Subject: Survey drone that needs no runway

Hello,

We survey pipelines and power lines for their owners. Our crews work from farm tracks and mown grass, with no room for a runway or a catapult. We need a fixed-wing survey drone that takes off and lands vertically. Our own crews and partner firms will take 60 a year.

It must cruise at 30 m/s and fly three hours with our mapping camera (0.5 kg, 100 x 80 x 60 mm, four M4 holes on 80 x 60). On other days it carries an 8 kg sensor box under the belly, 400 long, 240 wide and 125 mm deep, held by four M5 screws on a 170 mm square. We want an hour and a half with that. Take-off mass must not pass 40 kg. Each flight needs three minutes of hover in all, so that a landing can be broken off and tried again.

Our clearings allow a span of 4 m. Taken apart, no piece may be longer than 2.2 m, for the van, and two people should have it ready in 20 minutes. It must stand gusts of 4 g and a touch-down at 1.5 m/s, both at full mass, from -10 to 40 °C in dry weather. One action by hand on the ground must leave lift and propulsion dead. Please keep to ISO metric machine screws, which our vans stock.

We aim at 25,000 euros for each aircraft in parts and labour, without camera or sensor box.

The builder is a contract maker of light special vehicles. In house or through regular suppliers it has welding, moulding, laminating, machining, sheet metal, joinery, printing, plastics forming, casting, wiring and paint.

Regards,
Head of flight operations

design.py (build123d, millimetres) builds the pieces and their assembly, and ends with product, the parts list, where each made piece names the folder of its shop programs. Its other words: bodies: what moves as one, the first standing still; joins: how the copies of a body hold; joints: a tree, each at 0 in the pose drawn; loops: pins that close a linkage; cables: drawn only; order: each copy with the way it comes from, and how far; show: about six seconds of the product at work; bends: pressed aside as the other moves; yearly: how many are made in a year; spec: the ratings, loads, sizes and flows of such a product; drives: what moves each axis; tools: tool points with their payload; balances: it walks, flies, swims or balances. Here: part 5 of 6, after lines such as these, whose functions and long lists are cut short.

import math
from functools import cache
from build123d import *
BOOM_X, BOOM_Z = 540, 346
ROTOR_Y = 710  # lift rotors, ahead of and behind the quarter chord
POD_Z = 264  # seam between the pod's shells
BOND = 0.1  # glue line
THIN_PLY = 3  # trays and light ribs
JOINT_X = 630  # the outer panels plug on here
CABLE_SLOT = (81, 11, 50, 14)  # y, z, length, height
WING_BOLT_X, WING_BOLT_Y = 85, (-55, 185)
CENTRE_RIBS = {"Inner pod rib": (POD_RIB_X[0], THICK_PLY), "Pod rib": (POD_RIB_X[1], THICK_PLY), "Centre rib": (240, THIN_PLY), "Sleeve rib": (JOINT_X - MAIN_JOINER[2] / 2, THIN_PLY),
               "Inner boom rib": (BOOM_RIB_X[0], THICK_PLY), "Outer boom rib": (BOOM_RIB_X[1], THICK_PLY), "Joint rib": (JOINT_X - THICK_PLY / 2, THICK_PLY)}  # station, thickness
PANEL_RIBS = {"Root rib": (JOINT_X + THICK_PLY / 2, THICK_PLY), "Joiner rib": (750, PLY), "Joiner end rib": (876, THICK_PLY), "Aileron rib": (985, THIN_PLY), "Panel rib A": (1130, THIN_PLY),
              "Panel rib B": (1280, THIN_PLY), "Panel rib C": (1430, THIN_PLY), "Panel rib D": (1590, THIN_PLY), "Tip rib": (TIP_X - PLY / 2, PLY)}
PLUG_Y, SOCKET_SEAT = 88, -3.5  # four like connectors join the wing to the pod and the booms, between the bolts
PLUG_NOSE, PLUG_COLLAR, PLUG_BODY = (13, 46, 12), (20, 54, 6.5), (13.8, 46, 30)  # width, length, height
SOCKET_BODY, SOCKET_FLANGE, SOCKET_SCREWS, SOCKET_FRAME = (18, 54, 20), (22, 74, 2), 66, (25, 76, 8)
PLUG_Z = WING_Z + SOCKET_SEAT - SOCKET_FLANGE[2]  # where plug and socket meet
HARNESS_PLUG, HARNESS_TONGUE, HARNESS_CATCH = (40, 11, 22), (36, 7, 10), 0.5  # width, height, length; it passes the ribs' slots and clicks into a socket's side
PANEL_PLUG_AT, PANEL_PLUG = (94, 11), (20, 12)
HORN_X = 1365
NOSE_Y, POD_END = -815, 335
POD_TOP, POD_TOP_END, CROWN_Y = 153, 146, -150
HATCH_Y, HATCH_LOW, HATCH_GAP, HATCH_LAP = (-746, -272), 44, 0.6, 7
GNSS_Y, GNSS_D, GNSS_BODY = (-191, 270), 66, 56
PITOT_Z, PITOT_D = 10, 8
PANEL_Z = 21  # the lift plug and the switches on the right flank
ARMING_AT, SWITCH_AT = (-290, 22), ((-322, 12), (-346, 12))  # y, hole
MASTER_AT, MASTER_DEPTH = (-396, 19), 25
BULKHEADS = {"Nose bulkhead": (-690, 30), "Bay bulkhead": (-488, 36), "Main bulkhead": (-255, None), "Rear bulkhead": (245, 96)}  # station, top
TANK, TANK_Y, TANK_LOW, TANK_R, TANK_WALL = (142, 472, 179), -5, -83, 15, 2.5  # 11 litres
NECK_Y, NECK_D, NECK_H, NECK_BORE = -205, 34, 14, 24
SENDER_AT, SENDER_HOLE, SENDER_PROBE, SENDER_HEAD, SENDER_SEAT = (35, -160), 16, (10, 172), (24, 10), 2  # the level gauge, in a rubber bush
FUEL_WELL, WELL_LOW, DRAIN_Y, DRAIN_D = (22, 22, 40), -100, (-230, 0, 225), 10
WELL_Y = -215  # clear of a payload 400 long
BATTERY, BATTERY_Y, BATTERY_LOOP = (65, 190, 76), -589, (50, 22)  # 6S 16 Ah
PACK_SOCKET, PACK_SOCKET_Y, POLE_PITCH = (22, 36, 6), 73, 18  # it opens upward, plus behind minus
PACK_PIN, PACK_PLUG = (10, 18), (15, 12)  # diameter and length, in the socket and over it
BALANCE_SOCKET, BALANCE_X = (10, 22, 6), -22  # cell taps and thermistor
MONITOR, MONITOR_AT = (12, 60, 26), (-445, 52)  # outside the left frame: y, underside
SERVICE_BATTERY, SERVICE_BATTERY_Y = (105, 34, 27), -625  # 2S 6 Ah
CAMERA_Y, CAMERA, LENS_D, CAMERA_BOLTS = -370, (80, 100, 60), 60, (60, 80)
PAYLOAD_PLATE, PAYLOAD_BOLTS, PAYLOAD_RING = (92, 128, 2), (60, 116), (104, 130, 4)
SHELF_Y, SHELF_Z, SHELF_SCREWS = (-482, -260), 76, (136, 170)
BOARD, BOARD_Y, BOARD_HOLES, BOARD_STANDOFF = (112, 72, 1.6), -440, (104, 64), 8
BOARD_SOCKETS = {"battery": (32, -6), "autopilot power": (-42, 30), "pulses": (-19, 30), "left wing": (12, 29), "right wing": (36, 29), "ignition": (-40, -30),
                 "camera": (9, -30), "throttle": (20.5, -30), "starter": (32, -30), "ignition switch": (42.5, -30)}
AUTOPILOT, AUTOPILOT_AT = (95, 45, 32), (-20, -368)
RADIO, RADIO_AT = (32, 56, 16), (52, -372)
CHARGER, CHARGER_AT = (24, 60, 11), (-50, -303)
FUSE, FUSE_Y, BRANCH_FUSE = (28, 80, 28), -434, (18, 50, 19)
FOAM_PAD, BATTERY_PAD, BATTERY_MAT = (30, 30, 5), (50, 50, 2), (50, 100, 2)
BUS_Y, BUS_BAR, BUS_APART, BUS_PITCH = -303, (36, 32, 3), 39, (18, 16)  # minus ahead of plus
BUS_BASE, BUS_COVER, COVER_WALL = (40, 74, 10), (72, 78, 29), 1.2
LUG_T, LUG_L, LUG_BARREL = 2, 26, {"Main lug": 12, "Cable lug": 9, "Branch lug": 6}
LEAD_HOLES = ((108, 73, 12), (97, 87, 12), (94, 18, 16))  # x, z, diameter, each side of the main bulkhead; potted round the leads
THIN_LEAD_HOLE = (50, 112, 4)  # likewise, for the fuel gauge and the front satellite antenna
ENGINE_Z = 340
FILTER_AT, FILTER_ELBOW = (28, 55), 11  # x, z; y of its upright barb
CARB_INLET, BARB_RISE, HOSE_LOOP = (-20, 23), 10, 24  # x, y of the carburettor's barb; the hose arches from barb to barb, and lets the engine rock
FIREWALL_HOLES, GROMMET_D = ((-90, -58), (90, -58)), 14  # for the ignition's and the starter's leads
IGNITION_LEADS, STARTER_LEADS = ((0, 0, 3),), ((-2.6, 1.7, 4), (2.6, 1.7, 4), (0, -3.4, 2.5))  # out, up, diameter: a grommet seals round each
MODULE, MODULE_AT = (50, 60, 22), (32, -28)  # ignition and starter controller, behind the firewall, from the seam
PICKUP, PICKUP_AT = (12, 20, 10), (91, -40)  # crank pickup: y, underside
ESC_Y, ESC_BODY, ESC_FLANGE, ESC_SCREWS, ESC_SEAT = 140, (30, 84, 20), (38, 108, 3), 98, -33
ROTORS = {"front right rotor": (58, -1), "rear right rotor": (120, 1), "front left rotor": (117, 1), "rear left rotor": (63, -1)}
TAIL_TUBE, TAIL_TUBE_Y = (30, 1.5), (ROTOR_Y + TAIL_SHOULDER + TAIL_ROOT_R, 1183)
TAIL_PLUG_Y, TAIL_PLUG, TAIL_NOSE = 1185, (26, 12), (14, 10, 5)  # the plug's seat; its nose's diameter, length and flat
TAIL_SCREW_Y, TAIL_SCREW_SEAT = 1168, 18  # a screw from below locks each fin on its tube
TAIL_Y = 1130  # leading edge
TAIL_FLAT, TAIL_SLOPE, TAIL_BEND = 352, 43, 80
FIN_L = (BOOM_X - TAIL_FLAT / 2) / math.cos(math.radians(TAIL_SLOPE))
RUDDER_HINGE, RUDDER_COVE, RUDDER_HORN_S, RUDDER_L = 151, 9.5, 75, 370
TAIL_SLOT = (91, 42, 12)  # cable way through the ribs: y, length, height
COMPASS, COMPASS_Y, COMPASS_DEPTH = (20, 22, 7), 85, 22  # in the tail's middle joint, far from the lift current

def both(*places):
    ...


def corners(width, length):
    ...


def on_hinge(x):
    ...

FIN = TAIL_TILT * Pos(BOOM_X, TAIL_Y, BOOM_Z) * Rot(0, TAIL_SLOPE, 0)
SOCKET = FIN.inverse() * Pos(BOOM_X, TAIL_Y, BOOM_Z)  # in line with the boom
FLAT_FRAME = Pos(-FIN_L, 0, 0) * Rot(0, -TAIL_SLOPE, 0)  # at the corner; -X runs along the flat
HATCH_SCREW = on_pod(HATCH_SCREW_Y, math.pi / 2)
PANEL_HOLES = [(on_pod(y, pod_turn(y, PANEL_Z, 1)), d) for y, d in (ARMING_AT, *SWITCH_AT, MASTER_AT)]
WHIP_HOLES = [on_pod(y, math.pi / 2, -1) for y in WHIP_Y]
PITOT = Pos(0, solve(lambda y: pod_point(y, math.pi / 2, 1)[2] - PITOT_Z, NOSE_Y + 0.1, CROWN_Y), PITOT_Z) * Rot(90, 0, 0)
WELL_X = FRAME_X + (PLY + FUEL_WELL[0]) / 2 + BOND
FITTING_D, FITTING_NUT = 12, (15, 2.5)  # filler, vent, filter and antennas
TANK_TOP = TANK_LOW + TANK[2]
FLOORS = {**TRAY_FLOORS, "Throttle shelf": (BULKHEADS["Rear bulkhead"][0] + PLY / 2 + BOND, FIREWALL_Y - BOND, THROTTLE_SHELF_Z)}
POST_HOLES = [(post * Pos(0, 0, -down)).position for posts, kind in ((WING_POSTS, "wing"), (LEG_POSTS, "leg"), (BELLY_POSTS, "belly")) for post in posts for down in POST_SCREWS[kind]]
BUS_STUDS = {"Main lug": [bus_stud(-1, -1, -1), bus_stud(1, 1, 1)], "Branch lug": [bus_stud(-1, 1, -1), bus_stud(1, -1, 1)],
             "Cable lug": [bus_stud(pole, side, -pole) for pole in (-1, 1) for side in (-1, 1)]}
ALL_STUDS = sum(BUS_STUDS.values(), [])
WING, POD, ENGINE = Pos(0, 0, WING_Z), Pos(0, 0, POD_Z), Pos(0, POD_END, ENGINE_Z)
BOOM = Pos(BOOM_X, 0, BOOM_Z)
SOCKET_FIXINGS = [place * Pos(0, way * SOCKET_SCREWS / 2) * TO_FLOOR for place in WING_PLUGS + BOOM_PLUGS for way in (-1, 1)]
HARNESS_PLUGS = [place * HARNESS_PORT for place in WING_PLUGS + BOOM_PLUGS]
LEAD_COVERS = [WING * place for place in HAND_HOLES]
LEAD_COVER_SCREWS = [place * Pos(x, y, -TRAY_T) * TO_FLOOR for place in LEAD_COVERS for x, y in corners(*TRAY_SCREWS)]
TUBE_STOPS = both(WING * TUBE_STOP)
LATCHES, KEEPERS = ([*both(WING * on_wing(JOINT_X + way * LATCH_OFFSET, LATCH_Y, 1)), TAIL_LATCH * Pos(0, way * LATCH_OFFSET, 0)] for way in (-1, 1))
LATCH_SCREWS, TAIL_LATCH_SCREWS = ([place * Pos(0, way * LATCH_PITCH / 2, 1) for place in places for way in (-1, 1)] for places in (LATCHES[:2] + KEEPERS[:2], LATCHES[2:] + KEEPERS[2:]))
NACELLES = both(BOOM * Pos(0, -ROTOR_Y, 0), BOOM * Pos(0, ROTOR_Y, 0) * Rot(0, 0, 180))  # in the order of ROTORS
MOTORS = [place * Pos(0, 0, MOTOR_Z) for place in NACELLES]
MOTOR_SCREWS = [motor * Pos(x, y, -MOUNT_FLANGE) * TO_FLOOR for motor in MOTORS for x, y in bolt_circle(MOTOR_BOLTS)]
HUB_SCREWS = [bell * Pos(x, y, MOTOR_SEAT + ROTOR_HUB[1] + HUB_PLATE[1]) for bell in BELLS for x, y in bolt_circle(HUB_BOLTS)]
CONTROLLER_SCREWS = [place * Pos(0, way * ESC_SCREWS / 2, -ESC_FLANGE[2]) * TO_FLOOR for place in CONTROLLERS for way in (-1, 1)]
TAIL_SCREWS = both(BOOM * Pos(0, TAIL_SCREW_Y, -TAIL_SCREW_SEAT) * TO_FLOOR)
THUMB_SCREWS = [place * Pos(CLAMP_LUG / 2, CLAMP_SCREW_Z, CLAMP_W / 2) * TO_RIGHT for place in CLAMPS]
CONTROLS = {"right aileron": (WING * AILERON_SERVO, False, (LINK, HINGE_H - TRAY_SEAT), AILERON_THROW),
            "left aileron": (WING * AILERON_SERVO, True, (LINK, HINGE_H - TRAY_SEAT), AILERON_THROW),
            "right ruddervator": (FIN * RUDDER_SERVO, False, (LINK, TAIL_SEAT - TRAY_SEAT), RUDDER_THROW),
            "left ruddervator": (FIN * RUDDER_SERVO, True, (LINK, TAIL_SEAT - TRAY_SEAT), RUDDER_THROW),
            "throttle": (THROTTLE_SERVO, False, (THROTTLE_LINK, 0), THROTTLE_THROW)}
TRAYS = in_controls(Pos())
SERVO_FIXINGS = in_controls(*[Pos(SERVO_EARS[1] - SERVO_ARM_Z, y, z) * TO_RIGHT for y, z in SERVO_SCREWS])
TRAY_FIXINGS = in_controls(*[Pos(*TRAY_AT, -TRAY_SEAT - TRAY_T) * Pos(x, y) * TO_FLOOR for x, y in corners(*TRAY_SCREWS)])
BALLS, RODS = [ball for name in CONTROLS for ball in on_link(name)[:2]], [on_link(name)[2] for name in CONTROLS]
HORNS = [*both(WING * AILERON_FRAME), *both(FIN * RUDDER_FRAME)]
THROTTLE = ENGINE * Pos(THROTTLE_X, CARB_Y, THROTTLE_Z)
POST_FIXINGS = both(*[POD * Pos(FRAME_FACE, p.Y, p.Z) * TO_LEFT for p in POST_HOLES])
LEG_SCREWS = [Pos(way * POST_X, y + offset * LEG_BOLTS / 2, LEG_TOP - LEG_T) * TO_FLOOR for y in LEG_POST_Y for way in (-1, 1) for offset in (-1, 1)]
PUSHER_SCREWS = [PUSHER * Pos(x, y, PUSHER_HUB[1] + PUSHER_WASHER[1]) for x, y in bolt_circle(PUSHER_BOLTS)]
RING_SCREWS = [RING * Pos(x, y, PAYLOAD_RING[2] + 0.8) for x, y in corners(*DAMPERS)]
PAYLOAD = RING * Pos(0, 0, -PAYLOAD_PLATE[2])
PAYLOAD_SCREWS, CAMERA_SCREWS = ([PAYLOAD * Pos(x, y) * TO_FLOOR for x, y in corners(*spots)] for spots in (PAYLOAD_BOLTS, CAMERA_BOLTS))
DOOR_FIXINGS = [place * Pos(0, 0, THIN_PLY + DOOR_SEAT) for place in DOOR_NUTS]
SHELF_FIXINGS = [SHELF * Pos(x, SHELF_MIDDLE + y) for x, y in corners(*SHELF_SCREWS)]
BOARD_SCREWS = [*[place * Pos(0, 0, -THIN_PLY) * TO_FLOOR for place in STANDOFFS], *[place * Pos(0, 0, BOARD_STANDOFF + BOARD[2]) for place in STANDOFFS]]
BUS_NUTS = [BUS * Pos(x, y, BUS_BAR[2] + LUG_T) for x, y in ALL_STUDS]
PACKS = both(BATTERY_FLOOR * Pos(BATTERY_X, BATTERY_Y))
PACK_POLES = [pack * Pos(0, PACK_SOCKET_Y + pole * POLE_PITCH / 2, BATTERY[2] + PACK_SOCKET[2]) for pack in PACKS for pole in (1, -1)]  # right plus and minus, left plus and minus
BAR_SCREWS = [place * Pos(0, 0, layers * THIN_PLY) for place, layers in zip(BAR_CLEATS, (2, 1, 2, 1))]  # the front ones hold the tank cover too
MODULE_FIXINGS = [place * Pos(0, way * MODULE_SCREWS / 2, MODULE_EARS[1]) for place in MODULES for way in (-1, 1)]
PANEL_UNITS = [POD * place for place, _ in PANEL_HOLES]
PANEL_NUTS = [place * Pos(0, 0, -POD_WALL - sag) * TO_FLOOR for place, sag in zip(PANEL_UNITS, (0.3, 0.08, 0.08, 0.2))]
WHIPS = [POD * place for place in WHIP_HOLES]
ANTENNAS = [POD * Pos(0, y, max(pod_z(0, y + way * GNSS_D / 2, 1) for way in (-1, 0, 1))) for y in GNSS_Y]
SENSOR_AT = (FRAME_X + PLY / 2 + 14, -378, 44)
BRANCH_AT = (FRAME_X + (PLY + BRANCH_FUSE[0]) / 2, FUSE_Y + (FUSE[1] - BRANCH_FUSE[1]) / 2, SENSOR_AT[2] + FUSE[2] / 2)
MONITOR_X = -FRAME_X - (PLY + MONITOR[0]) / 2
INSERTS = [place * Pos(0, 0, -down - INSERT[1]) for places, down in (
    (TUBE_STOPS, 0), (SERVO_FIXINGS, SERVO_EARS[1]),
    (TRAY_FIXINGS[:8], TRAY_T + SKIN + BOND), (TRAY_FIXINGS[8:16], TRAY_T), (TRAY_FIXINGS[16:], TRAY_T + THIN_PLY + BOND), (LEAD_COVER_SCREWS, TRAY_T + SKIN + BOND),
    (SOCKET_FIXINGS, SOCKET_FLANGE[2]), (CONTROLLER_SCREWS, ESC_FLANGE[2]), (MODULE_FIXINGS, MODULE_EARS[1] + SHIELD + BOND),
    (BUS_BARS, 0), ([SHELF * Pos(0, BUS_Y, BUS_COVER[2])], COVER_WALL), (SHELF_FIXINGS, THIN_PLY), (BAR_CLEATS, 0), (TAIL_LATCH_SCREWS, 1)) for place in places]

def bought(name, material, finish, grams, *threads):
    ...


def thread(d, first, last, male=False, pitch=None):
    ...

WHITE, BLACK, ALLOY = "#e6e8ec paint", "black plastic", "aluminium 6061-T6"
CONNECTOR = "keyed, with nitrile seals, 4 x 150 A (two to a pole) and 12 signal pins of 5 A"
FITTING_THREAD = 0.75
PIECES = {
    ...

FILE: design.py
    "Branch fuse": bought("covered fuse block 58 V with minus terminal, time-lag fuses 30 A and 5 A", "PA6", BLACK, 18),
    "Compass": bought("three-axis compass module, CAN, 4.5 to 9 V", "ABS", BLACK, 4),
    "Autopilot": bought("VTOL autopilot 5 V 3 W with inertial units, barometer, CAN and two satellite receivers", "aluminium", "#d8701c plastic", 85),
    "Telemetry radio": bought("telemetry radio modem 900 MHz with antenna diversity, 5 V 1 W", "aluminium", "aluminium", 25),
    "Telemetry antenna": bought("flexible whip dipole antenna 900 MHz, 110 long, M12 x 0.75 bulkhead", "TPU", "white plastic", 16, thread(FITTING_D, (0, 0, 0), (0, 0, -7), True, FITTING_THREAD)),
    "Satellite antenna": bought("low-profile GNSS antenna 66, flush mount", "ABS", "white plastic", 35),
    "Pitot tube": bought("pitot tube 8, nose mount", "aluminium", "blackened steel", 4),  # the sensor takes the static pressure in the nose
    "Airspeed sensor": bought("differential pressure airspeed sensor 5 V", "ABS", BLACK, 6),
    "Current sensor": bought("two-way Hall current sensor 600 A, 5 V", "ABS", BLACK, 22),
    "Camera": bought("mapping camera 42 megapixel with 35 mm lens, 7.4 V", "aluminium", BLACK, 520, *[thread(4, (x, y, 0), (x, y, 8)) for x, y in corners(*CAMERA_BOLTS)]),
    "Lift plug": bought("anti-spark arming plug and panel socket M22, 60 V, 250 A, 500 A for 5 s, with interlock loop", "PA6", BLACK, 45, thread(ARMING_AT[1], (0, 0, 0), (0, 0, -12), True, 1)),
    "Lift plug nut": bought("panel nut M22 x 1", "PA6", BLACK, 1, thread(ARMING_AT[1], (0, 0, 0), (0, 0, 3), pitch=1)),
    "Panel switch": bought("sealed latching push switch M12, 24 V 3 A", "aluminium", "white plastic", 8, thread(SWITCH_AT[0][1], (0, 0, 0), (0, 0, -10), True, 0.75)),
    "Switch nut": bought("panel nut M12 x 0.75", "brass", "nickel", 1.5, thread(SWITCH_AT[0][1], (0, 0, 0), (0, 0, 2.5), pitch=0.75)),
    "Master switch": bought("sealed latching push switch M19, 24 V 20 A", "aluminium", "white plastic", 20, thread(MASTER_AT[1], (0, 0, 0), (0, 0, -12), True, 1)),
    "Master switch nut": bought("panel nut M19 x 1", "brass", "nickel", 3, thread(MASTER_AT[1], (0, 0, 0), (0, 0, 3), pitch=1)),
    "Main lug": bought("copper cable lug M6, 35 mm2", "copper", "tin", 11),
    "Cable lug": bought("copper cable lug M6, 16 mm2", "copper", "tin", 6),
    "Branch lug": bought("copper cable lug M6, 4 mm2", "copper", "tin", 3),
    **dict.fromkeys(("Wing plug", "Boom plug"), bought(f"blind-mate plug, {CONNECTOR}", "PA6", BLACK, 35)),
    **dict.fromkeys(("Wing socket", "Boom socket"), bought(f"floating blind-mate socket with side port, {CONNECTOR}", "PA6", BLACK, 35)),
    "Harness plug": bought(f"latching cable plug, {CONNECTOR}", "PA6", BLACK, 18),
    "Panel plug": bought("keyed servo plug, 3 pins, 5 A", "PA6", "#3c9a48 plastic", 3),
    "Panel socket": bought("keyed servo socket, 3 pins, 5 A", "PA6", "#3c9a48 plastic", 3),
    "Tail plug": bought("round keyed blind-mate plug, 5 pins, 5 A", "PA6", BLACK, 7),
    "Tail socket": bought("round keyed blind-mate socket, 5 pins, 5 A, with M4 locking insert", "PA6", BLACK, 14,
                          thread(4, (0, TAIL_TUBE[0] / 2 - TAIL_TUBE[1] - BOND, TAIL_SCREW_Y - TAIL_PLUG_Y), (0, 5, TAIL_SCREW_Y - TAIL_PLUG_Y))),
}


# ================================================================ product: bodies, joints and joins
def one(name, index=0):
    return f"{name}-{index + 1}"


def some(name, count, group=0):
    """The group-th run of count copies."""
    return [one(name, group * count + k) for k in range(count)]


def spot(place):
    return [round(v, 3) for v in place.position]


def way(place, along=(0, 0, 1)):
    return [round(v, 5) for v in Plane(place).from_local_coords(along) - place.position]


SIDES = ("Right", "Left")
ROTOR_COPIES = [one("Anticlockwise rotor" if turns > 0 else "Clockwise rotor", k // 2) for k, (_, turns) in enumerate(ROTORS.values())]
TRAY_COPIES = [one(f"{SIDES[k % 2]} servo tray", k // 2) for k in range(len(CONTROLS))]
ROD_COPIES = [*some("Push rod", 4), "Throttle rod-1"]
SURFACES = [*[[f"{side} inner aileron-1", f"{side} outer aileron-1", one("Aileron tube", s), one("Tube stop screw", s), one("Insert", s), one("Aileron dowel", s), one("Horn", s)] for s, side in enumerate(SIDES)],
            *[[one("Ruddervator", s), one("Ruddervator tube", s), one("Horn", 2 + s)] for s in (0, 1)], ["Throttle lever-1"]]

BODIES, JOINTS, LOOPS, DRIVES = {"airframe": ["Pod lower shell-1"]}, [], [], []
for k, name in enumerate(ROTORS):
    BODIES[name] = [one("Motor bell", k), one("Motor magnets", k), ROTOR_COPIES[k], one("Hub plate", k), *some("Hub screw", 4, k)]
    JOINTS.append({"name": name, "type": "hinge", "on": "airframe", "moves": name, "at": spot(MOTORS[k] * Pos(0, 0, 20)), "axis": [0, 0, 1]})
    DRIVES.append({"joint": name, "by": [one("Motor stator", k), one("Motor magnets", k)], "rated": 3.5, "peak": 6.93, "speed": 39000})
BODIES["pusher"] = ["Crankshaft-1", "Pusher propeller-1", "Pusher washer-1", *some("Pusher screw", 4)]
JOINTS.append({"name": "pusher", "type": "hinge", "on": "airframe", "moves": "pusher", "at": spot(ENGINE * Pos(0, 80, 0)), "axis": [0, -1, 0]})
DRIVES.append({"joint": "pusher", "by": ["Crankcase-1", "Crankshaft-1"], "rated": 7.2, "peak": 7.2, "speed": 42000})
for k, (name, (*_, throw)) in enumerate(CONTROLS.items()):
    axis, pivot = way(TRAYS[k], (1, 0, 0)), [*HORNS, THROTTLE][k]
    BODIES[f"{name} arm"] = [one("Servo arm", k), one("Ball stud", 2 * k)]
    BODIES[f"{name} link"] = [*some("Ball socket", 2, k), *some("Rod nut", 2, k), ROD_COPIES[k]]
    BODIES[name] = [*SURFACES[k], one("Ball stud", 2 * k + 1)]
    JOINTS += [{"name": f"{name} servo", "type": "hinge", "on": "airframe", "moves": f"{name} arm", "at": spot(TRAYS[k]), "axis": axis, "range": [-throw, throw]},
               {"name": f"{name} link", "type": "hinge", "on": f"{name} arm", "moves": f"{name} link", "at": spot(BALLS[2 * k]), "axis": axis},
               {"name": name, "type": "hinge", "on": "airframe", "moves": name, "at": spot(pivot), "axis": axis}]
    LOOPS.append({"between": [f"{name} link", name], "at": spot(BALLS[2 * k + 1]), "axis": axis})
    DRIVES.append({"joint": f"{name} servo", "by": [one("Servo", k), one("Servo arm", k)], "rated": 0.7, "peak": 2, "speed": 400})


def joined(how, copy, *others):
    return [[copy, other, how] for other in others]


def glued(copy, *others):
    return joined("glue", copy, *others)

POD_FRAMES, BULKHEAD_COPIES, CRADLES = ["Pod frame-1", "Left pod frame-1"], [one(name) for name in BULKHEADS], ["Front cradle-1", "Rear cradle-1"]
CENTRE_RIB_COPIES = [one(name, s) for name in CENTRE_RIBS for s in (0, 1)]
MOUNT_COPIES = [one(f"{end} motor mount", s) for s in (0, 1) for end in ("Front", "Rear")]
WING_POST_COPIES = [["Wing post-1", "Rear wing post-1"], ["Slotted wing post-1", "Rear wing post-2"]]
LEAD_FRAME_COPIES = [one("Servo frame", 3 + k) for k in range(len(LEAD_COVERS))]
# The piece round each insert, in the order of INSERTS
INSERT_HOSTS = [host for hosts, count in (
    (["Right outer aileron-1", "Left outer aileron-1"], 1), (TRAY_COPIES, 4),
    ([*some("Servo frame", 2), "Right fin-1", "Left fin-1", "Servo frame-3", *LEAD_FRAME_COPIES], 4),
    (some("Socket frame", 4), 2), ([one(f"{end} nacelle", s) for s in (0, 1) for end in ("Front", "Rear")], 2), (["Firewall-1"], 4),
    (["Bus base-1"], 3), (["Shelf cleat-2", "Shelf cleat-1"], 2), (some("Bar cleat", 4), 1), (["Left tail top-1", "Right tail top-1"], 2)) for host in hosts for _ in range(count)]
JOINS = [
    # The sleeves are bonded round their joiners, and the boom posts on a jig with the hardpoints' pitch; the sockets float to their plugs.
    # The tank's bay is sealed inside with fuel-proof epoxy, and a fillet backs the nose's seam and the wing's leading edge
    *glued("Pod lower shell-1", *POD_FRAMES, *some("Longeron", 2), "Main bulkhead-1", *CRADLES, "Firewall-1"),
    *glued("Pod upper shell-1", *some("Longeron", 2), "Main bulkhead-1", "Firewall-1", "Hatch rim-1", "Pitot tube-1"),
    *glued("Tank cover-1", "Satellite antenna-1"),
    *glued("Hatch-1", "Hatch tongue-1"),
    *glued("Hatch rim-1", "Hatch nut-1"),
    *glued("Payload floor-1", *some("Door nut", 4)),
    *glued("Rear bulkhead-1", "End pad-2"),
    *glued("Main bulkhead-1", "End pad-1", *some("Longeron", 2)),
    *glued("Firewall-1", "Heat shield-1", "Grommet-1", "Starter grommet-1", "Rod boot-1", *some("Mount nut", 4)),
    *joined("press", "Fuel tank-1", "Tank stopper-1"),  # its own screw swells the rubber in the neck
    *joined("press", "Sender bush-1", "Fuel tank-1", "Fuel sender-1"),
    *[[copy, pad, "glue"] for copy, pad in zip([*CRADLES, *some("Tank bar", 2)], [*some("Tank pad", 2), *some("Bar pad", 2)])],
    *glued("Avionics shelf-1", "Bus base-1", *some("Foam pad", 3)),
    # These units are stuck on with mounting tape, and peel off to be changed
    *glued("Nose bulkhead-1", "Airspeed sensor-1"),
    *glued("Pod frame-1", "Current sensor-1", "Main fuse-1", "Branch fuse-1"),
    *glued("Left pod frame-1", "Cell monitor-1"),
    *glued("Lift battery-1", "Battery spacer-1"),
    *glued("Avionics shelf-1", "Charger-1"),
    *glued("Autopilot-1", *some("Foam pad", 2)),
    *glued("Telemetry radio-1", "Foam pad-3"),
    *glued("Throttle shelf-1", "Servo frame-3"),
    *glued("Centre web-1", *CENTRE_RIB_COPIES, "Centre spar cap-1", "Centre lower cap-1"),
    *glued("Centre rear web-1", *CENTRE_RIB_COPIES),
    *glued("Main sleeve-1", *CENTRE_RIB_COPIES, *some("Boom doubler", 4)),
    *glued("Centre lower skin-1", *CENTRE_RIB_COPIES, "Centre lower cap-1", "Centre rear web-1", "Centre upper skin-1", *LEAD_FRAME_COPIES),
    *glued("Centre upper skin-1", *CENTRE_RIB_COPIES, "Centre spar cap-1", "Centre rear web-1", *some("Latch block", 2), "Front fairing-1", "Rear fairing-1"),
    *glued("Rear fairing-1", "Satellite antenna-2"),
    *glued("Left tail top-1", *some("Tail joiner", 2)),
    *[[host, one("Insert", k), "glue"] for k, host in enumerate(INSERT_HOSTS)],
]
for s, side in enumerate(SIDES):
    ribs, skins = [one(name, s) for name in PANEL_RIBS], [f"{side} upper skin-1", f"{side} lower skin-1"]
    for station, pair in enumerate((("Inner pod rib", "Pod rib"), ("Inner boom rib", "Outer boom rib"))):
        blocks, pins = [one(f"{end} hardpoint", 2 * s + station) for end in ("Front", "Rear")], some("Hardpoint pin", 4, 2 * s + station)
        cheeks = some("Boom doubler", 2, s) if station else [one(name, s) for name in pair]
        JOINS += [*[join for cheek in cheeks for join in glued(cheek, *blocks, *pins, one("Socket frame", 2 * station + s))], *glued(blocks[0], *pins[:2]), *glued(blocks[1], *pins[2:])]
        JOINS += [join for name, cheek in zip(pair, cheeks) if station for join in glued(one(name, s), cheek, *pins)]
        JOINS += joined("snap", one(("Wing socket", "Boom socket")[station], s), one("Harness plug", 2 * station + s))
    for k in (2 * s, 2 * s + 1):
        JOINS += glued(MOUNT_COPIES[k], one("Boom tube", s), one("Mount pin", k))
    JOINS += [
        *glued(POD_FRAMES[s], *BULKHEAD_COPIES, *CRADLES, "Firewall-1", *[one(name) for name in FLOORS], *some("Leg strut", 2), one("Shelf cleat", s), *some("Bar cleat", 2, s),
               *WING_POST_COPIES[s], *some("Leg post", 2, s), *some("Belly post", 2, s), one("Wing plug", s), one("Fuel well", s), *some("Tank pad", 2, 1 + s)),
        *glued(one("Fuel well", s), one("Fuel nut", s)),
        *glued("Battery tray-1", one("Battery mat", s)),
        *joined("press", one("Lift battery", s), *some("Battery plug", 2, s)),  # by their sprung contacts; they pull out upward
        *joined("tie", one("Battery strap", s), *some("Lift battery", 2)),  # it closes by hook and loop
        *glued(one("Battery pad", s), one("Lift battery", s), "Service battery-1"),  # a hook half and a loop half, which part by hand
        *glued(one("Outer boom rib", s), one("Rear sleeve", s)),
        *glued(one("Joint rib", s), one("Rear sleeve", s), one("Panel socket", s)),
        *glued(one("Panel web", s), *ribs, *some("Panel spar cap", 2, s)),
        *glued(one("Panel rear web", s), *ribs[4:8], *some("Hinge bracket", 3, s)),
        *glued(skins[0], *ribs, one("Panel spar cap", 2 * s + 1), one("Panel rear web", s), skins[1], one("Latch block", 2 + s)),
        *glued(skins[1], *ribs, one("Panel spar cap", 2 * s), one("Panel rear web", s), one("Servo frame", s)),
        *glued(one("Main joiner", s), *ribs[:3]),
        *glued(one("Rear joiner", s), *ribs[:2]),
        *glued(ribs[0], one("Panel plug", s)),
        *glued(ribs[-1], f"{side} tip-1", *some("Tip pin", 2, s)),
        *glued(f"{side} tip-1", *some("Tip pin", 2, s)),
        *[[bracket, bush, "press"] for bracket, bush in zip(some("Hinge bracket", 3, s), some("Hinge bush", 3, s))],
        *glued(one("Aileron dowel", s), f"{side} inner aileron-1", f"{side} outer aileron-1", one("Horn", s)),
        *glued(one("Horn", s), f"{side} inner aileron-1", f"{side} outer aileron-1"),
        *glued(one("Boom tube", s), *some("Boom post", 2, s), one("Window sleeve", s), one("Boom saddle", s), one("Front nacelle", s), one("Rear nacelle", s)),
        *glued(one("Boom saddle", s), one("Boom plug", s)),
        *glued(one("Tail tube", s), one("Rear motor mount", s), one("Tail pin", s), one("Rear nacelle", s), one("Tail socket", s)),
        *glued(one("Rear motor mount", s), one("Tail pin", s)),
        *glued(f"{side} fin-1", *some("Tail spar", 2, s), f"{side} tail top-1", one("Tail plug", s)),
        *glued(f"{side} tail top-1", *some("Tail spar", 2, s), one("Compass", s)),
        *glued(one("Ruddervator", s), one("Ruddervator tube", s), one("Horn", 2 + s)),
        *joined("clamp", f"{side} fin-1", one("Tail clamp", s), one("Tail tube", s)),
    ]


# ================================================================ product: order of assembly
UP, DOWN, FRONT, REAR, OUTBOARD = (0, 0, 1), (0, 0, -1), (0, -1, 0), (0, 1, 0), ((1, 0, 0), (-1, 0, 0))


def put(copies, side=None, travel=40):
    step = {"put": [copies] if isinstance(copies, str) else list(copies)}
    return {**step, "from": list(side), "travel": travel} if side else step


def screwed(name, places, first=0, count=None, travel=16):
    """Screws, each along its own axis; those that stand parallel go in one step."""
    steps = {}
    for k in range(first, first + (count or len(places))):
        steps.setdefault(tuple(way(places[k])), []).append(one(name, k))
    return [put(copies, side, travel) for side, copies in steps.items()]


def group(name, *steps):
    return {"group": name, "steps": list(steps)}


def with_inserts(steps):
    """Bonds each piece's inserts in right after it; a servo frame takes them from behind, for a skin or the shelf covers their mouths."""
    whole = []
    for step in steps:
        if "group" in step:
            whole.append(group(step["group"], *with_inserts(step["steps"])))
            continue
        whole.append(step)
        sides = {}
        for k, host in enumerate(INSERT_HOSTS):
            if host in step["put"]:
                sides.setdefault(tuple(way(INSERTS[k], DOWN if host.startswith("Servo frame") else UP)), []).append(one("Insert", k))
        whole += [put(copies, side, 16) for side, copies in sides.items()]
    return whole


def servo_steps(k, name, *way_out):
    """The servo on its tray, and the tray in its bay."""
    return [group(f"{name} servo", put(TRAY_COPIES[k]), put([one("Servo", k), one("Servo arm", k)], way(TRAYS[k])), *screwed("Servo screw", SERVO_FIXINGS, 4 * k, 4, 10)),
            {"put": [f"@{name} servo"], "path": list(way_out) or [way(TRAYS[k], (0, 0, -40))]},
            *(screwed("Throttle tray screw", TRAY_FIXINGS[4 * k:]) if name == "throttle" else screwed("Tray screw", TRAY_FIXINGS, 4 * k, 4))]


def link_steps(k, name, *way_out, boot=None):
    ends = [put(copies, way(BALLS[n], FRONT), 14) for n in (2 * k, 2 * k + 1) for copies in (one("Rod nut", n), [one("Ball socket", n), one("Ball stud", n)])]
    return [group(f"{name} link", put(ROD_COPIES[k]), *([put(boot, REAR, 80)] if boot else []), *ends), {"put": [f"@{name} link"], "path": [way(BALLS[2 * k], (0, 0, 3.5)), *way_out]}]


def latch_screwed(k, half):
    """The two screws of the k-th latch (half 0) or of its keeper (1)."""
    return screwed("Latch screw", LATCH_SCREWS, 4 * half + 2 * k, 2) if k < len(SIDES) else screwed("Tail latch screw", TAIL_LATCH_SCREWS, 2 * half, 2)


def keeper_steps(k):
    return [put(one("Keeper", k), way(KEEPERS[k]), 12), *latch_screwed(k, 1)]


def latch_steps(k):
    return [{"put": [one("Latch", k)], "path": [way(LATCHES[k], (0, 1.5, 0)), way(LATCHES[k], (0, 0, 12))]}, *latch_screwed(k, 0)]


def centre_wing():
    return group(
        "centre wing", put("Centre web-1"), put(CENTRE_RIB_COPIES, UP, 50), put(some("Boom doubler", 4), UP, 50), put("Centre rear web-1", DOWN), put("Centre lower cap-1", DOWN), put("Centre spar cap-1", UP),
        put("Main sleeve-1", OUTBOARD[0], 2 * JOINT_X + 10), *[put([one("Rear sleeve", s), one("Panel socket", s)], OUTBOARD[s], 90) for s in (0, 1)],
        put([*some("Front hardpoint", 4), *some("Rear hardpoint", 4), *some("Socket frame", 4)], UP, 70), *[put(some("Hardpoint pin", 8, s), OUTBOARD[s], 45) for s in (0, 1)],
        group("centre lower skin", put("Centre lower skin-1"), put(LEAD_FRAME_COPIES, UP)), put("@centre lower skin", DOWN),
        group("centre upper skin", put("Centre upper skin-1"), put(some("Latch block", 2), DOWN)), put("@centre upper skin", UP, 50),
        put([*some("Wing socket", 2), *some("Boom socket", 2)], DOWN), *screwed("Socket screw", SOCKET_FIXINGS),
        # Each harness is drawn through the ribs from hand hole to hand hole, and plugged in there.
        *[{"put": [one("Harness plug", k)], "path": [way(place, (0, 0, reach)), [0, 0, -40]]} for k, (place, reach) in enumerate(zip(HARNESS_PLUGS, (36, 36, 46, 46)))],
        put(some("Lead cover", 4), DOWN), *screwed("Lead cover screw", LEAD_COVER_SCREWS),
        put(["Front fairing-1", "Rear fairing-1"], UP), put("Satellite antenna-2", UP))


def wing_panel(s):
    side, name, aft = SIDES[s], list(CONTROLS)[s], way(both(WING * on_hinge(HORN_X))[s], REAR)
    along = way(HORNS[s], OUTBOARD[s])
    return group(
        f"{side.lower()} panel", put(one("Panel web", s)), put([one(rib, s) for rib in PANEL_RIBS], UP, 50),
        put(one("Panel spar cap", 2 * s), DOWN), put(one("Panel spar cap", 2 * s + 1), UP), put(one("Panel rear web", s), REAR),
        put([one("Main joiner", s), one("Rear joiner", s), one("Panel plug", s)], OUTBOARD[1 - s], 260),
        group(f"{side.lower()} lower skin", put(f"{side} lower skin-1"), put(one("Servo frame", s), UP)), put(f"@{side.lower()} lower skin", DOWN),
        group(f"{side.lower()} upper skin", put(f"{side} upper skin-1"), put(one("Latch block", 2 + s), DOWN)), put(f"@{side.lower()} upper skin", UP, 50),
        put(some("Tip pin", 2, s), OUTBOARD[s], 20), put(f"{side} tip-1", OUTBOARD[s], 20),
        *[step for k, (bracket, bush) in enumerate(zip(some("Hinge bracket", 3, s), some("Hinge bush", 3, s)))
          for step in (group(f"{name} bracket {k + 1}", put(bracket), put(bush, along, 10)), put(f"@{name} bracket {k + 1}", aft))],
        group(name, put(f"{side} inner aileron-1"), put(one("Aileron dowel", s), along, 10), put(one("Horn", s), along, 12), put(f"{side} outer aileron-1", along, 10)),
        {"put": [f"@{name}"], "path": [[12 * v for v in aft], [0, 90, 0]]}, put(one("Aileron tube", s), along, 820), *screwed("Tube stop screw", TUBE_STOPS, s, 1),
        *servo_steps(s, name), *link_steps(s, name), *keeper_steps(s))


def boom(s):
    steps = [put(one("Boom tube", s)), put(one("Boom post", 2 * s), FRONT, 640), put(one("Boom post", 2 * s + 1), REAR, 530), put(one("Boom saddle", s), UP), put(one("Boom plug", s), UP, 50),
             put(one("Window sleeve", s), REAR, 170), put(one("Front motor mount", s), FRONT), put(one("Rear motor mount", s), REAR), put(one("Tail tube", s), REAR, 50),
             put([*some("Mount pin", 2, s), one("Tail pin", s)], OUTBOARD[s], 55),
             put(one("Front nacelle", s), FRONT, 230), put(one("Rear nacelle", s), REAR, 680), put(one("Tail socket", s), REAR, 30)]
    for k in (2 * s, 2 * s + 1):
        steps.append(put([*[one(f"Motor {part}", k) for part in ("base", "stator", "bell", "magnets")], *some("Motor bearing", 2, k)], UP))
    return group(f"{SIDES[s].lower()} boom", *steps, *screwed("Motor screw", MOTOR_SCREWS, 8 * s, 8, 40), put(some("Motor controller", 2, s), DOWN), *screwed("Controller screw", CONTROLLER_SCREWS, 4 * s, 4))


def tail_side(s):
    side, name, up_fin = SIDES[s], list(CONTROLS)[2 + s], way(both(FIN)[s], OUTBOARD[1 - s])
    down_fin = [-v for v in up_fin]
    return group(
        f"{side.lower()} tail", put(f"{side} fin-1"), put(one("Tail plug", s), FRONT, 210), put(some("Tail spar", 2, s), up_fin, 280),
        group(name, put(one("Ruddervator", s)), put(one("Horn", 2 + s), down_fin, 10), put(one("Ruddervator tube", s), down_fin, 400)),
        put(f"@{name}", up_fin, 240), put(f"{side} tail top-1", up_fin, 190), *servo_steps(2 + s, name), *link_steps(2 + s, name),
        put(one("Compass", s), OUTBOARD[1 - s], 30), put(one("Tail clamp", s), FRONT, 20), put(one("Clamp set screw", s), UP, 10),
        *([put(some("Tail joiner", 2), OUTBOARD[0], 90)] if s else keeper_steps(2)))


def pod_frame(s):
    outside = [*WING_POST_COPIES[s], *some("Leg post", 2, s), *some("Belly post", 2, s), *some("Bar cleat", 2, s), one("Wing plug", s), one("Fuel well", s)]
    return group(f"{SIDES[s].lower()} frame", put(POD_FRAMES[s]), put(outside, OUTBOARD[s]), *screwed("Post screw", POST_FIXINGS, len(POST_HOLES) * s, len(POST_HOLES)),
                 put(one("Fuel nut", s), UP), put([one("Shelf cleat", s), *some("Tank pad", 2, 1 + s)], OUTBOARD[1 - s]))


ORDER = [
    put("Pod lower shell-1"),
    pod_frame(0), pod_frame(1),
    group("throttle shelf", put("Throttle shelf-1"), put("Servo frame-3", DOWN)),
    group("payload floor", put("Payload floor-1"), put([*some("Door nut", 4), *some("Payload buffer", 4)], UP, 14), put(some("Buffer nut", 4), DOWN, 12),
          put("Payload ring-1", UP), put(some("Ring washer", 4), UP), *screwed("Ring screw", RING_SCREWS)),
    group("firewall", put("Firewall-1"), put("Heat shield-1", REAR), put(some("Mount nut", 4), FRONT), put([*some("Engine buffer", 4), "Grommet-1", "Starter grommet-1"], REAR)),
    group("pod frame", put("@right frame"), put(["Battery tray-1", *some("Leg strut", 2)], OUTBOARD[1]), *[put(f"@{name}", OUTBOARD[1]) for name in ("payload floor", "throttle shelf", "left frame")],
          put([*BULKHEAD_COPIES, *CRADLES], DOWN, 260), put("@firewall", REAR), *[put(one("Longeron", s), OUTBOARD[s]) for s in (0, 1)],
          put(["Current sensor-1", "Main fuse-1"], OUTBOARD[0]), put("Branch fuse-1", OUTBOARD[0]), put("Cell monitor-1", OUTBOARD[1]), put("Airspeed sensor-1", FRONT),
          put("End pad-1", REAR), put("End pad-2", FRONT), put(some("Tank pad", 2), UP)),
    put("@pod frame", UP, 120), put(["Vent nipple-1", "Filler valve-1"], DOWN),
    put(some("Leg bow", 2), DOWN), *screwed("Leg screw", LEG_SCREWS),
    *screwed("Telemetry antenna", WHIPS), {"put": ["Antenna nut-1"], "path": [way(WHIPS[0], (0, 0, -14)), [0, 60, 0], [0, 0, -40]]}, put("Antenna nut-2", way(WHIPS[1], DOWN), 20),
    *servo_steps(4, "throttle", [0, 0, 23], [0, -14, 0], [0, 0, 60]),
    put("Fuel filter-1", REAR), put("Fuel nut-3", FRONT, 16), put(["Ignition module-1", "Starter controller-1"], REAR), *screwed("Module screw", MODULE_FIXINGS),
    put(["Crankcase-1", *some("Engine cylinder", 2), "Carburettor-1", "Air filter-1", *some("Silencer", 2), "Starter stator-1", "Crank pickup-1", "Crankshaft-1", "Throttle lever-1"], REAR),
    put(some("Engine nut", 4), REAR, 11),
    *link_steps(4, "throttle", [0, 0, 1], [0, -55, 0], [1.5, 0, 0], [0, -19, 0], [0, 0, 60], boot="Rod boot-1"),
    group("upper shell", put("Pod upper shell-1"), put("Hatch rim-1", DOWN, 160), put("Hatch nut-1", DOWN),
          put("Pitot tube-1", FRONT), *[put(copy, way(place)) for copy, place in zip(("Lift plug-1", *some("Panel switch", 2), "Master switch-1"), PANEL_UNITS)],
          *[put(copy, way(place), 30) for copy, place in zip(("Lift plug nut-1", *some("Switch nut", 2), "Master switch nut-1"), PANEL_NUTS)]),
    put("@upper shell", UP, 170),
    group("tank", put("Fuel tank-1"), put(["Tank stopper-1", "Sender bush-1"], UP), put("Fuel sender-1", UP, 180)),
    put("@tank", UP, 240), put(some("Bar pad", 2), UP, 60), put(some("Tank bar", 2), UP, 60),
    group("tank cover", put("Tank cover-1"), put("Satellite antenna-1", UP)), {"put": ["@tank cover"], "path": [[0, 8, 0], [0, 0, 70]]}, *screwed("Bar screw", BAR_SCREWS, travel=20),
    group("camera", put("Payload plate-1"), put("Camera-1", UP, 50), *screwed("Camera screw", CAMERA_SCREWS)), put("@camera", DOWN, 115), *screwed("Payload screw", PAYLOAD_SCREWS, travel=55),
    put("Belly door-1", DOWN), *screwed("Door screw", DOOR_FIXINGS, travel=35),
    group("avionics", put("Avionics shelf-1"), put([*some("Standoff", 4), *some("Foam pad", 3), "Bus base-1", "Charger-1"], UP), *screwed("Board screw", BOARD_SCREWS, 0, 4), put("Power board-1", UP),
          *screwed("Board screw", BOARD_SCREWS, 4, 4), put(["Autopilot-1", "Telemetry radio-1", *some("Bus screw", len(ALL_STUDS))], UP), put(some("Bus bar", 2), UP), put(some("Bus bar screw", 2), UP, 16),
          put([copy for name, studs in BUS_STUDS.items() for copy in some(name, len(studs))], UP), *screwed("Bus nut", BUS_NUTS), put("Bus cover-1", UP), put("Cover screw-1", UP, 16)),
    {"put": ["@avionics"], "path": [[0, 0, 1], [0, -30, 0], [0, 0, 90]]}, *screwed("Shelf screw", SHELF_FIXINGS),
    put(some("Battery mat", 2), UP, 200), group("right pack", put("Lift battery-1"), put("Battery spacer-1", OUTBOARD[1])), put("@right pack", UP, 200), put("Lift battery-2", UP, 200),
    put(some("Battery pad", 2), UP, 100), put("Service battery-1", UP, 100),
    {"put": some("Battery strap", 2), "in_place": "threaded"}, put(some("Battery plug", 4), UP, 30),
    centre_wing(), put("@centre wing", UP, 60), put([one("Wing bolt", k) for k in range(0, 8, 2)], UP, 60),
    boom(0), boom(1), put("@right boom", DOWN), put("@left boom", DOWN), put([one("Wing bolt", k) for k in range(1, 8, 2)], UP, 60),
    *[step for s in (0, 1) for step in (wing_panel(s), put(f"@{SIDES[s].lower()} panel", OUTBOARD[s], 260), *latch_steps(s))],
    tail_side(0), tail_side(1), group("tail", put("@left tail"), put("@right tail", OUTBOARD[0], 90), *latch_steps(2)), put("@tail", REAR, 200),
    *screwed("Tail screw", TAIL_SCREWS), *screwed("Thumb screw", THUMB_SCREWS, travel=25),
    put(ROTOR_COPIES, UP), put(some("Hub plate", 4), UP), *screwed("Hub screw", HUB_SCREWS, travel=30),
    put("Pusher propeller-1", REAR), put("Pusher washer-1", REAR), *screwed("Pusher screw", PUSHER_SCREWS, travel=45),
    group("hatch", put("Hatch-1"), put("Hatch tongue-1", DOWN)),
    {"put": ["@hatch"], "turn": {"at": [0, HATCH_Y[1], POD_Z + POD_TOP - 4], "axis": [-1, 0, 0], "angle": 2}, "path": [[0, -8, 0], [0, 0, 100]]},
    put("Hatch screw-1", way(POD * HATCH_SCREW), 14),
]


# ================================================================ product: cables and hoses
def cable(d, cores, place, *points):
    """Cores side by side, straight from point to point of a frame, and round each corner on three diameters or more."""
    points = [(place * Pos(*p)).position for p in points]
    ways = [(b - a).normalized() for a, b in zip(points, points[1:])]
    across = ways[0].cross(Vector(UP) if abs(ways[0].Z) < 0.9 else Vector(REAR)).normalized()
    through = [(points[0], ways[0], across)]
    for corner, before, after in zip(points[1:], ways, ways[1:]):
        angle = before.get_angle(after)
        reach = d * (2 * len(cores) + 1) * math.tan(math.radians(angle) / 2)
        through.append((corner - before * reach, before, across))
        across = across.rotate(Axis((0, 0, 0), before.cross(after)), angle) if angle > 0.01 else across
        through.append((corner + after * reach, after, across))
    through.append((points[-1], ways[-1], across))
    return [{"d": d, "finish": finish, "through": [["airframe", [round(v, 2) for v in p + side * d * (k - (len(cores) - 1) / 2)], [round(v, 4) for v in w]] for p, w, side in through]}
            for k, finish in enumerate(cores)]


def flipped(core):
    return {**core, "through": [[body, [-p[0], *p[1:]], [-w[0], *w[1:]]] for body, p, w in core["through"]]}


PLUS, MINUS, SIGNAL, COAX, HOSE, AIR = ["red rubber"], ["black rubber"], ["grey rubber"], ["#8a5a30 plastic"], ["#e0c020 rubber"], ["clear"]
TWIN, RIBBON = PLUS + MINUS, SIGNAL + PLUS + MINUS
MAIN_D, FEED_D, PAIR_D, PHASE_D, BRANCH_D = 11, 8, 6.5, 4.5, 4  # silicone wire of 35, 16, 8.4, 5.3 and 4 mm2
LUG_X = BUS_PITCH[0] / 2 + LUG_L
PLUG_FOOT = PLUG_Z - PLUG_BODY[2] - POD_Z
ESC_END = ROTOR_Y - ESC_Y - ESC_BODY[1] / 2


def lug_end(name, pole, side):
    """Where a lead leaves its lug."""
    y = next(y for x, y in BUS_STUDS[name] if x * side > 0 and y * pole > 0)
    return side * LUG_X, BUS_Y + y, SHELF_Z + THIN_PLY + BUS_BASE[2] + BUS_BAR[2] + LUG_BARREL[name] / 2 + 0.2


def feed(finish, pole, hole, bend_x, low, plug_y):
    """From a bus bar through the main bulkhead and along the flank, up into the wing plug."""
    (_, y, z), (hole_x, hole_z, _) = lug_end("Cable lug", pole, 1), hole
    return cable(FEED_D, finish, POD, (LUG_X, y, z), (bend_x, y, z), (hole_x, y, hole_z), (hole_x, -235, hole_z), (hole_x, -160, low), (hole_x, 0, low), (WING_BOLT_X, plug_y, low), (WING_BOLT_X, plug_y, PLUG_FOOT))


def in_wing(y):
    """From one harness plug to the other, with slack at each."""
    z, reach = CABLE_SLOT[1], SOCKET_BODY[0] / 2 + HARNESS_PLUG[2]
    return (WING_BOLT_X + reach, y, z), (128, y, z), (177, y + 32, z), (226, y, z), (394, y, z), (446, y + 32, z), (497, y, z), (BOOM_X - reach, y, z)


RIGHT_CABLES = [
    feed(PLUS, 1, LEAD_HOLES[1], 55, 43, PLUG_Y - 15), feed(MINUS, -1, LEAD_HOLES[0], 72, 32, PLUG_Y),
    *[cable(d, finish, WING, *in_wing(y)) for d, finish, y in ((FEED_D, PLUS, 74), (FEED_D, MINUS, 84), (4, SIGNAL, 92))],
    cable(1.2, RIBBON, WING, *in_wing(101)[:-2], (492, 101, 11), (503, 101, 17.3), (528, 101, 17.3), (548, 94, 17.3), (565, 94, 17.3), (585, *PANEL_PLUG_AT), (JOINT_X - 14, *PANEL_PLUG_AT)),
    cable(1.2, RIBBON, WING, (JOINT_X + 12, *PANEL_PLUG_AT), (900, 72, 11), (1270, 53, 9), (1319, 51, 6)),
    *[cable(d, finish, BOOM, (x / 3.5, PLUG_Y + 22 * end, 7), (x, PLUG_Y + 46 * end, z), (x, 180 * end, z), (esc_x, 300 * end, z), (esc_x, (ESC_END - 40) * end, -17), (esc_x, ESC_END * end, -17))
      for end in (-1, 1) for d, finish, x, z, esc_x in ((PAIR_D, PLUS, 13, 3, 3.5), (PAIR_D, MINUS, -13, 3, -3.5))],
    *[cable(2.5, SIGNAL, BOOM, (3, PLUG_Y + 8 * end, 3.5), (13, PLUG_Y + 40 * end, -8), (13, 300 * end, -8), (11, (ESC_END - 40) * end, -15), (11, ESC_END * end, -15)) for end in (-1, 1)],
    # The motor's leads are long enough to be plugged in outside the controller's window, and are folded back over the controller.
    *[cable(PHASE_D, MINUS, place, (x, 34, 2), (x, 44, 2), (x, 61, 6), (x, 110, 17), (x, 170, 17), (x, 170, -10.5), (x, 115, -10.5)) for place in NACELLES[:2] for x in (-4.7, 0, 4.7)],
    cable(1.1, 2 * SIGNAL + RIBBON, BOOM, (-3, PLUG_Y + 8, 3), (-3, PLUG_Y + 20, -8), (-13, PLUG_Y + 42, -8), (-13, 300, -8), (-13, 420, -4), (-13, 605, -4), (0, 640, -4), (0, 655, -4), (0, 663, -1), (0, 670, -1),
          (0, 676, -4), (0, 744, -4), (0, 750, -1), (0, 757, -1), (0, 765, -4), (0, 800, -4), (0, TAIL_PLUG_Y - 24, 0)),
    cable(1.2, RIBBON, FIN, (SOCKET * Pos(0, TAIL_PLUG_Y + TAIL_PLUG[1] - TAIL_Y, 3)).position, (0, 90, 0), (-RUDDER_HORN_S - 5, 90, -1)),
    cable(2.5, SIGNAL, FIN, (SOCKET * Pos(0, TAIL_PLUG_Y + TAIL_PLUG[1] - TAIL_Y, -4)).position, (3, 98, -3), (-40, 109.5, 0), (-130, 109.5, 0), (-200, TAIL_SLOT[0], 0), (-FIN_L, TAIL_SLOT[0], 0),
          *[(FLAT_FRAME * Pos(-s, COMPASS_Y, 0)).position for s in (80, TAIL_FLAT / 2 - COMPASS_DEPTH)]),
]


def from_board(name, high, aside=0):
    """Up out of one of the power board's sockets."""
    x, y = BOARD_SOCKETS[name][0] + aside, BOARD_SOCKETS[name][1]
    return (x, BOARD_Y + y, SHELF_Z + THIN_PLY + BOARD_STANDOFF + BOARD[2] + 1), (x, BOARD_Y + y, high)


def to_autopilot(x, y, high):
    """Down into one of the autopilot's sockets."""
    x, y = AUTOPILOT_AT[0] + x, AUTOPILOT_AT[1] + y
    return (x, y, high), (x, y, SHELF_Z + THIN_PLY + FOAM_PAD[2] + AUTOPILOT[2] / 2 - 4)


def along_flank(side, out, up, last):
    """Outside a frame: one lead of the bundle that passes the main bulkhead's lowest hole."""
    x, z, _ = LEAD_HOLES[2]
    return [(side * (x + out), y, z + up) for y in (-272, last)]


def from_pole(k, high):
    """Up out of a battery plug."""
    x, y, z = PACK_POLES[k].position
    return (x, y, z - POD_Z + PACK_PLUG[1]), (x, y, high)


def from_balance(k, high):
    """Up out of a pack's balance socket."""
    x, y, z = (PACKS[k] * Pos(BALANCE_X, PACK_SOCKET_Y, BATTERY[2] + BALANCE_SOCKET[2])).position
    return (x, y, z - POD_Z), (x, y, high)


def from_whip(k):
    """Out of the side of an antenna's socket, forward."""
    return [(WHIP_HOLES[k] * Pos(0, -reach, -10.5)).position for reach in (4, 16)]


def to_master(aft, straight):
    """Into one of the master switch's two terminals."""
    return [(PANEL_HOLES[3][0] * Pos(0, aft, -MASTER_DEPTH - reach)).position for reach in (straight, 0)]


def to_module(side, lead, z):
    """Through the rear bulkhead and a grommet, to the flank of the starter controller or the ignition module."""
    out, up, _ = lead
    x, hole_z = FIREWALL_HOLES[1][0] + out, ENGINE_Z - POD_Z + FIREWALL_HOLES[1][1] + up
    return (side * x, 230, hole_z), (side * x, 351 + up, hole_z), (side * (x - 6), 351 + up, z), (side * (MODULE_AT[0] + MODULE[0] / 2), 346, z)


BRANCH_END, BRANCH_TOP = BRANCH_AT[1] + BRANCH_FUSE[1] / 2, BRANCH_AT[2] + BRANCH_FUSE[2]
SERVICE_END, MODULE_BACK = SERVICE_BATTERY_Y + SERVICE_BATTERY[1] / 2, POD_END + MODULE[2]
STOPPER_BARBS, FILTER_Z, BARB_TOP = TANK_TOP + NECK_H + 10, ENGINE_Z - POD_Z + FILTER_AT[1], FILTER_AT[1] + BARB_RISE
POD_CABLES = [
    # Ties hold each lead to the frames and each hose on its barb; they and the leads' own small plugs are not drawn
    # The packs' three leads arch up from their plugs, with slack to pull each out.
    cable(MAIN_D, PLUS, POD, *from_pole(2, 89), *from_pole(1, 89)[::-1]),
    cable(MAIN_D, PLUS, POD, *from_pole(0, 127), (112, -540, 70), (100, -501, 47), (92, -483, 44), (92, FUSE_Y - FUSE[1] / 2, 44)),
    cable(MAIN_D, MINUS, POD, *from_pole(3, 127), (-90, -484, 68), (-99, -474, 57), (-98, -425, 44), (-78, *lug_end("Main lug", -1, -1)[1:]), lug_end("Main lug", -1, -1)),
    cable(MAIN_D, PLUS, POD, (92, FUSE_Y + FUSE[1] / 2, 44), (92, -358, 44), (104, -322, 30), (106, -300, 26)),
    cable(MAIN_D, PLUS, POD, (106, -284, 30), (104, -277, 62), (68, *lug_end("Main lug", 1, 1)[1:]), lug_end("Main lug", 1, 1)),
    cable(BRANCH_D, PLUS, POD, lug_end("Branch lug", 1, -1), (-49, *lug_end("Branch lug", 1, -1)[1:]), (-46, -293, 110), (37, -366, 122), (90, -402, 92), (90, -402, BRANCH_TOP)),
    cable(BRANCH_D, MINUS, POD, lug_end("Branch lug", -1, 1), (90, *lug_end("Branch lug", -1, 1)[1:]), (90, -372, 73), (90, BRANCH_END, 73)),

    cable(5, HOSE, POD, (0, NECK_Y + 18, STOPPER_BARBS), (0, -170, STOPPER_BARBS), (0, -140, 108), (0, -92, 108), (0, -70, 101), (0, 90, 101), (0, 116, 108), (0, 165, 108),
          *[(FILTER_AT[0], y, z) for y, z in ((240, 108), (284, 108), (300, FILTER_Z), (POD_END - 20, FILTER_Z))]),
    cable(8, ["black rubber"], ENGINE, (FILTER_AT[0], FILTER_ELBOW, BARB_TOP), (FILTER_AT[0], FILTER_ELBOW, BARB_TOP + HOSE_LOOP), (*CARB_INLET, BARB_TOP + HOSE_LOOP), (*CARB_INLET, BARB_TOP)),  # fluoroelastomer in a fire sleeve
    *[cable(5, HOSE, POD, (18 * side, NECK_Y, STOPPER_BARBS), (81.5 * side, NECK_Y, STOPPER_BARBS), (81.5 * side, NECK_Y, -20), (WELL_X * side, WELL_Y, -50), (WELL_X * side, WELL_Y, WELL_LOW + 20)) for side in (-1, 1)],
    cable(5, HOSE, POD, (0, NECK_Y, TANK_TOP + NECK_H - 10), (0, NECK_Y, TANK_LOW + 7), (0, 120, TANK_LOW + 7)),  # to the clunk
    cable(4, AIR, POD, (0, PITOT.position.Y + 16, PITOT_Z), (0, -770, PITOT_Z), (0, -735, -16), (0, -704, -16)),

    cable(3.5, MINUS, POD, *from_board("battery", 101, -3.5), (-5, -510, 105), (-3, -596, 60), (-3, SERVICE_END, 60)),
    cable(3.5, PLUS, POD, (3, SERVICE_END, 60), (3, -603, 60), (31, -577, 63), (83, -536, 36), (96, -489, -18), (97, -442, 2), *to_master(-4, 11)),
    cable(3.5, PLUS, POD, *from_board("battery", 105, 3.5), (105, -435, 78), (114, -424, 43), (102, -414, 9), *to_master(4, 16)),

    cable(1.6, TWIN, POD, (83, -412, BRANCH_TOP), (83, -412, 94), (38, -382, 117), (-20, -347, 121), (-36, -344, 105), (CHARGER_AT[0], -340, 84), (CHARGER_AT[0], -333, 84)),
    cable(2, TWIN, POD, (CHARGER_AT[0] - CHARGER[0] / 2, -310, 83), (-73, -310, 83), (-69, -439, 93), (-44, -491, 94), (0, -603, 48), (0, SERVICE_END, 48)),
    cable(3, SIGNAL, POD, *from_balance(0, 51), (-31, -499, 57), (MONITOR_X, -485, 57), (MONITOR_X, MONITOR_AT[0] - MONITOR[1] / 2, 57)),
    cable(3, SIGNAL, POD, *from_balance(1, 48), (-72, -487, 80), (MONITOR_X, -460, 91), (MONITOR_X, -460, MONITOR_AT[1] + MONITOR[2])),
    cable(2.5, SIGNAL, POD, (MONITOR_X, MONITOR_AT[0] + MONITOR[1] / 2, 65), (MONITOR_X, -411, 65), (-72, -382, 104), *to_autopilot(-27, 0, 105)),
    cable(2.5, SIGNAL, POD, (SENDER_AT[0], SENDER_AT[1] - SENDER_HEAD[0] / 2, 103), (SENDER_AT[0], -185, 103), *[(THIN_LEAD_HOLE[0], y, THIN_LEAD_HOLE[1]) for y in (-235, -265)], *to_autopilot(27, 12, 112)),
    cable(1.6, RIBBON, POD, *from_board("autopilot power", 114), *to_autopilot(-38, -12, 114)),
    cable(4, SIGNAL, POD, *from_board("pulses", 116), *to_autopilot(-27, -12, 116)),
    *[cable(5, SIGNAL, POD, *from_board(name, high), (86 * side, -388, 116), (113 * side, -366, 70), (106 * side, -366, 15), (88 * side, -318, 13), *along_flank(side, -4, -2.5, 70), (WING_BOLT_X * side, PLUG_Y + 15, 15.5),
            (WING_BOLT_X * side, PLUG_Y + 15, PLUG_FOOT)) for name, side, high in (("right wing", 1, 120), ("left wing", -1, 127))],
    cable(2.5, SIGNAL, POD, *from_board("throttle", 112), (84, -474, 106), (112, -455, 62), (110, -440, 12), (92, -380, 5), (94.5, -295, 8), *along_flank(1, 0.5, -5.5, 110), (82, 170, 10), (82, 222, 34),
          (89, 236, 34), (89, 288, 36), (45, 290, 80), (24, 290, 80)),
    cable(1.2, RIBBON, POD, *from_board("camera", 100), (9, -492, 100), (9, -492, 62), (9, -440, 62), (9, -410, 30), (9, -410, PAYLOAD.position.Z - POD_Z + PAYLOAD_PLATE[2] + CAMERA[2])),
    cable(2.5, SIGNAL, POD, *from_board("starter", 107), (84, -466, 104), (116, -446, 62), (114, -432, 10), (98, -380, 4), (98, -295, 8), *along_flank(1, 4, -4, 150), *to_module(1, STARTER_LEADS[2], -40)),
    *[cable(BRANCH_D, finish, POD, (x, BRANCH_END, 63), (x, -355, 63), (82.5 + x - 84, -305, 22), *along_flank(1, out, up, 150), *to_module(1, lead, z))
      for finish, x, out, up, lead, z in ((PLUS, 84, -2.2, 3, STARTER_LEADS[0], -19), (MINUS, 89, 2.2, 3, STARTER_LEADS[1], -28))],
    cable(1.6, TWIN, POD, *from_board("ignition switch", 101), (80, -452, 101), (114, -410, 78), (119, SWITCH_AT[1][0], 68), (117, SWITCH_AT[1][0], PANEL_Z + 6)),
    cable(1.6, TWIN, POD, (120, SWITCH_AT[1][0], PANEL_Z - 6), (120, SWITCH_AT[1][0] + 8, 6), (116, -312, 6), (112, ARMING_AT[0] - 9, PANEL_Z - 7)),  # on through the lift plug's interlock loop
    cable(3, SIGNAL, POD, *from_board("ignition", 117), (-84, -470, 108), (-110, -440, 66), (-110, -430, 10), (-98, -380, 4), (-97, -295, 8), *along_flank(-1, 3, 0, 150), *to_module(-1, IGNITION_LEADS[0], -20)),

    cable(1.2, SIGNAL + MINUS, POD, (117, SWITCH_AT[0][0], PANEL_Z + 6), (117, SWITCH_AT[0][0] - 10, 76), (76, -345, 116), *to_autopilot(38, 12, 116)),
    cable(1.2, RIBBON, POD, (*SENSOR_AT[:2], SENSOR_AT[2] + 14), (98, SENSOR_AT[1], 72), (86, SENSOR_AT[1], 100), *to_autopilot(38, -12, 112)),
    cable(1.2, RIBBON, POD, (RADIO_AT[0], -368, 100), (RADIO_AT[0], -368, 112), *to_autopilot(38, 0, 112)),
    cable(1.2, RIBBON, POD, (-12, -700, -16), (-28, -700, -16), (-28, -700, 42), (-75, -700, 42), (-75, -664, 42), (-70, -495, 62), (-66, -481, 86), (-66, -410, 112), *to_autopilot(-38, 0, 109)),
    cable(2.5, COAX, POD, *from_whip(0), (23, -481, -17), (54, -485, 69), (62, -483, 89), (62, RADIO_AT[1] - RADIO[1] / 2, 89)),
    cable(2.5, COAX, POD, *from_whip(1), (-79, 272, 5), (-90, 254, 26), (-90, 222, 26), *along_flank(-1, -4, 4.5, 150)[::-1], (-84, -302, 62), (-76, -328, 96), (-45, -334, 121), (19, -330, 120),
          (62, -336, 95), (62, RADIO_AT[1] + RADIO[1] / 2, 95)),
    cable(2.5, COAX, POD, (-20, GNSS_Y[0], ANTENNAS[0].position.Z - POD_Z - 8), (-20, GNSS_Y[0], 130), (-50, -220, 124), (-50, -240, 112), (-50, -270, 112), *to_autopilot(-27, 12, 116)),
    # The rear antenna lifts off with the wing: its lead parts at a small in-line plug
    cable(2.5, COAX, POD, (-10, GNSS_Y[1] + 24, ANTENNAS[1].position.Z - POD_Z - 8), (-10, GNSS_Y[1] + 24, 124), (-84, GNSS_Y[1] + 24, 106), (-92, 275, 34), (-92, 230, 34), *along_flank(-1, 0, 5, 150)[::-1],
          (-116, -305, 40), (-116, -345, 70), (-80, -356, 116), *to_autopilot(-38, 12, 116)),

    *[cable(PHASE_D, MINUS, POD, (x + 14, MODULE_BACK, -12), (x + 14, 385, -12), (x, 412, 44), (x, POD_END + 102, 46)) for x in (10, 14.7, 19.4)],
    cable(2.5, SIGNAL, POD, (0, POD_END + PICKUP_AT[0] - PICKUP[1] / 2, 40), (0, 400, 40), (-16, 378, -6), (-16, MODULE_BACK, -6)),
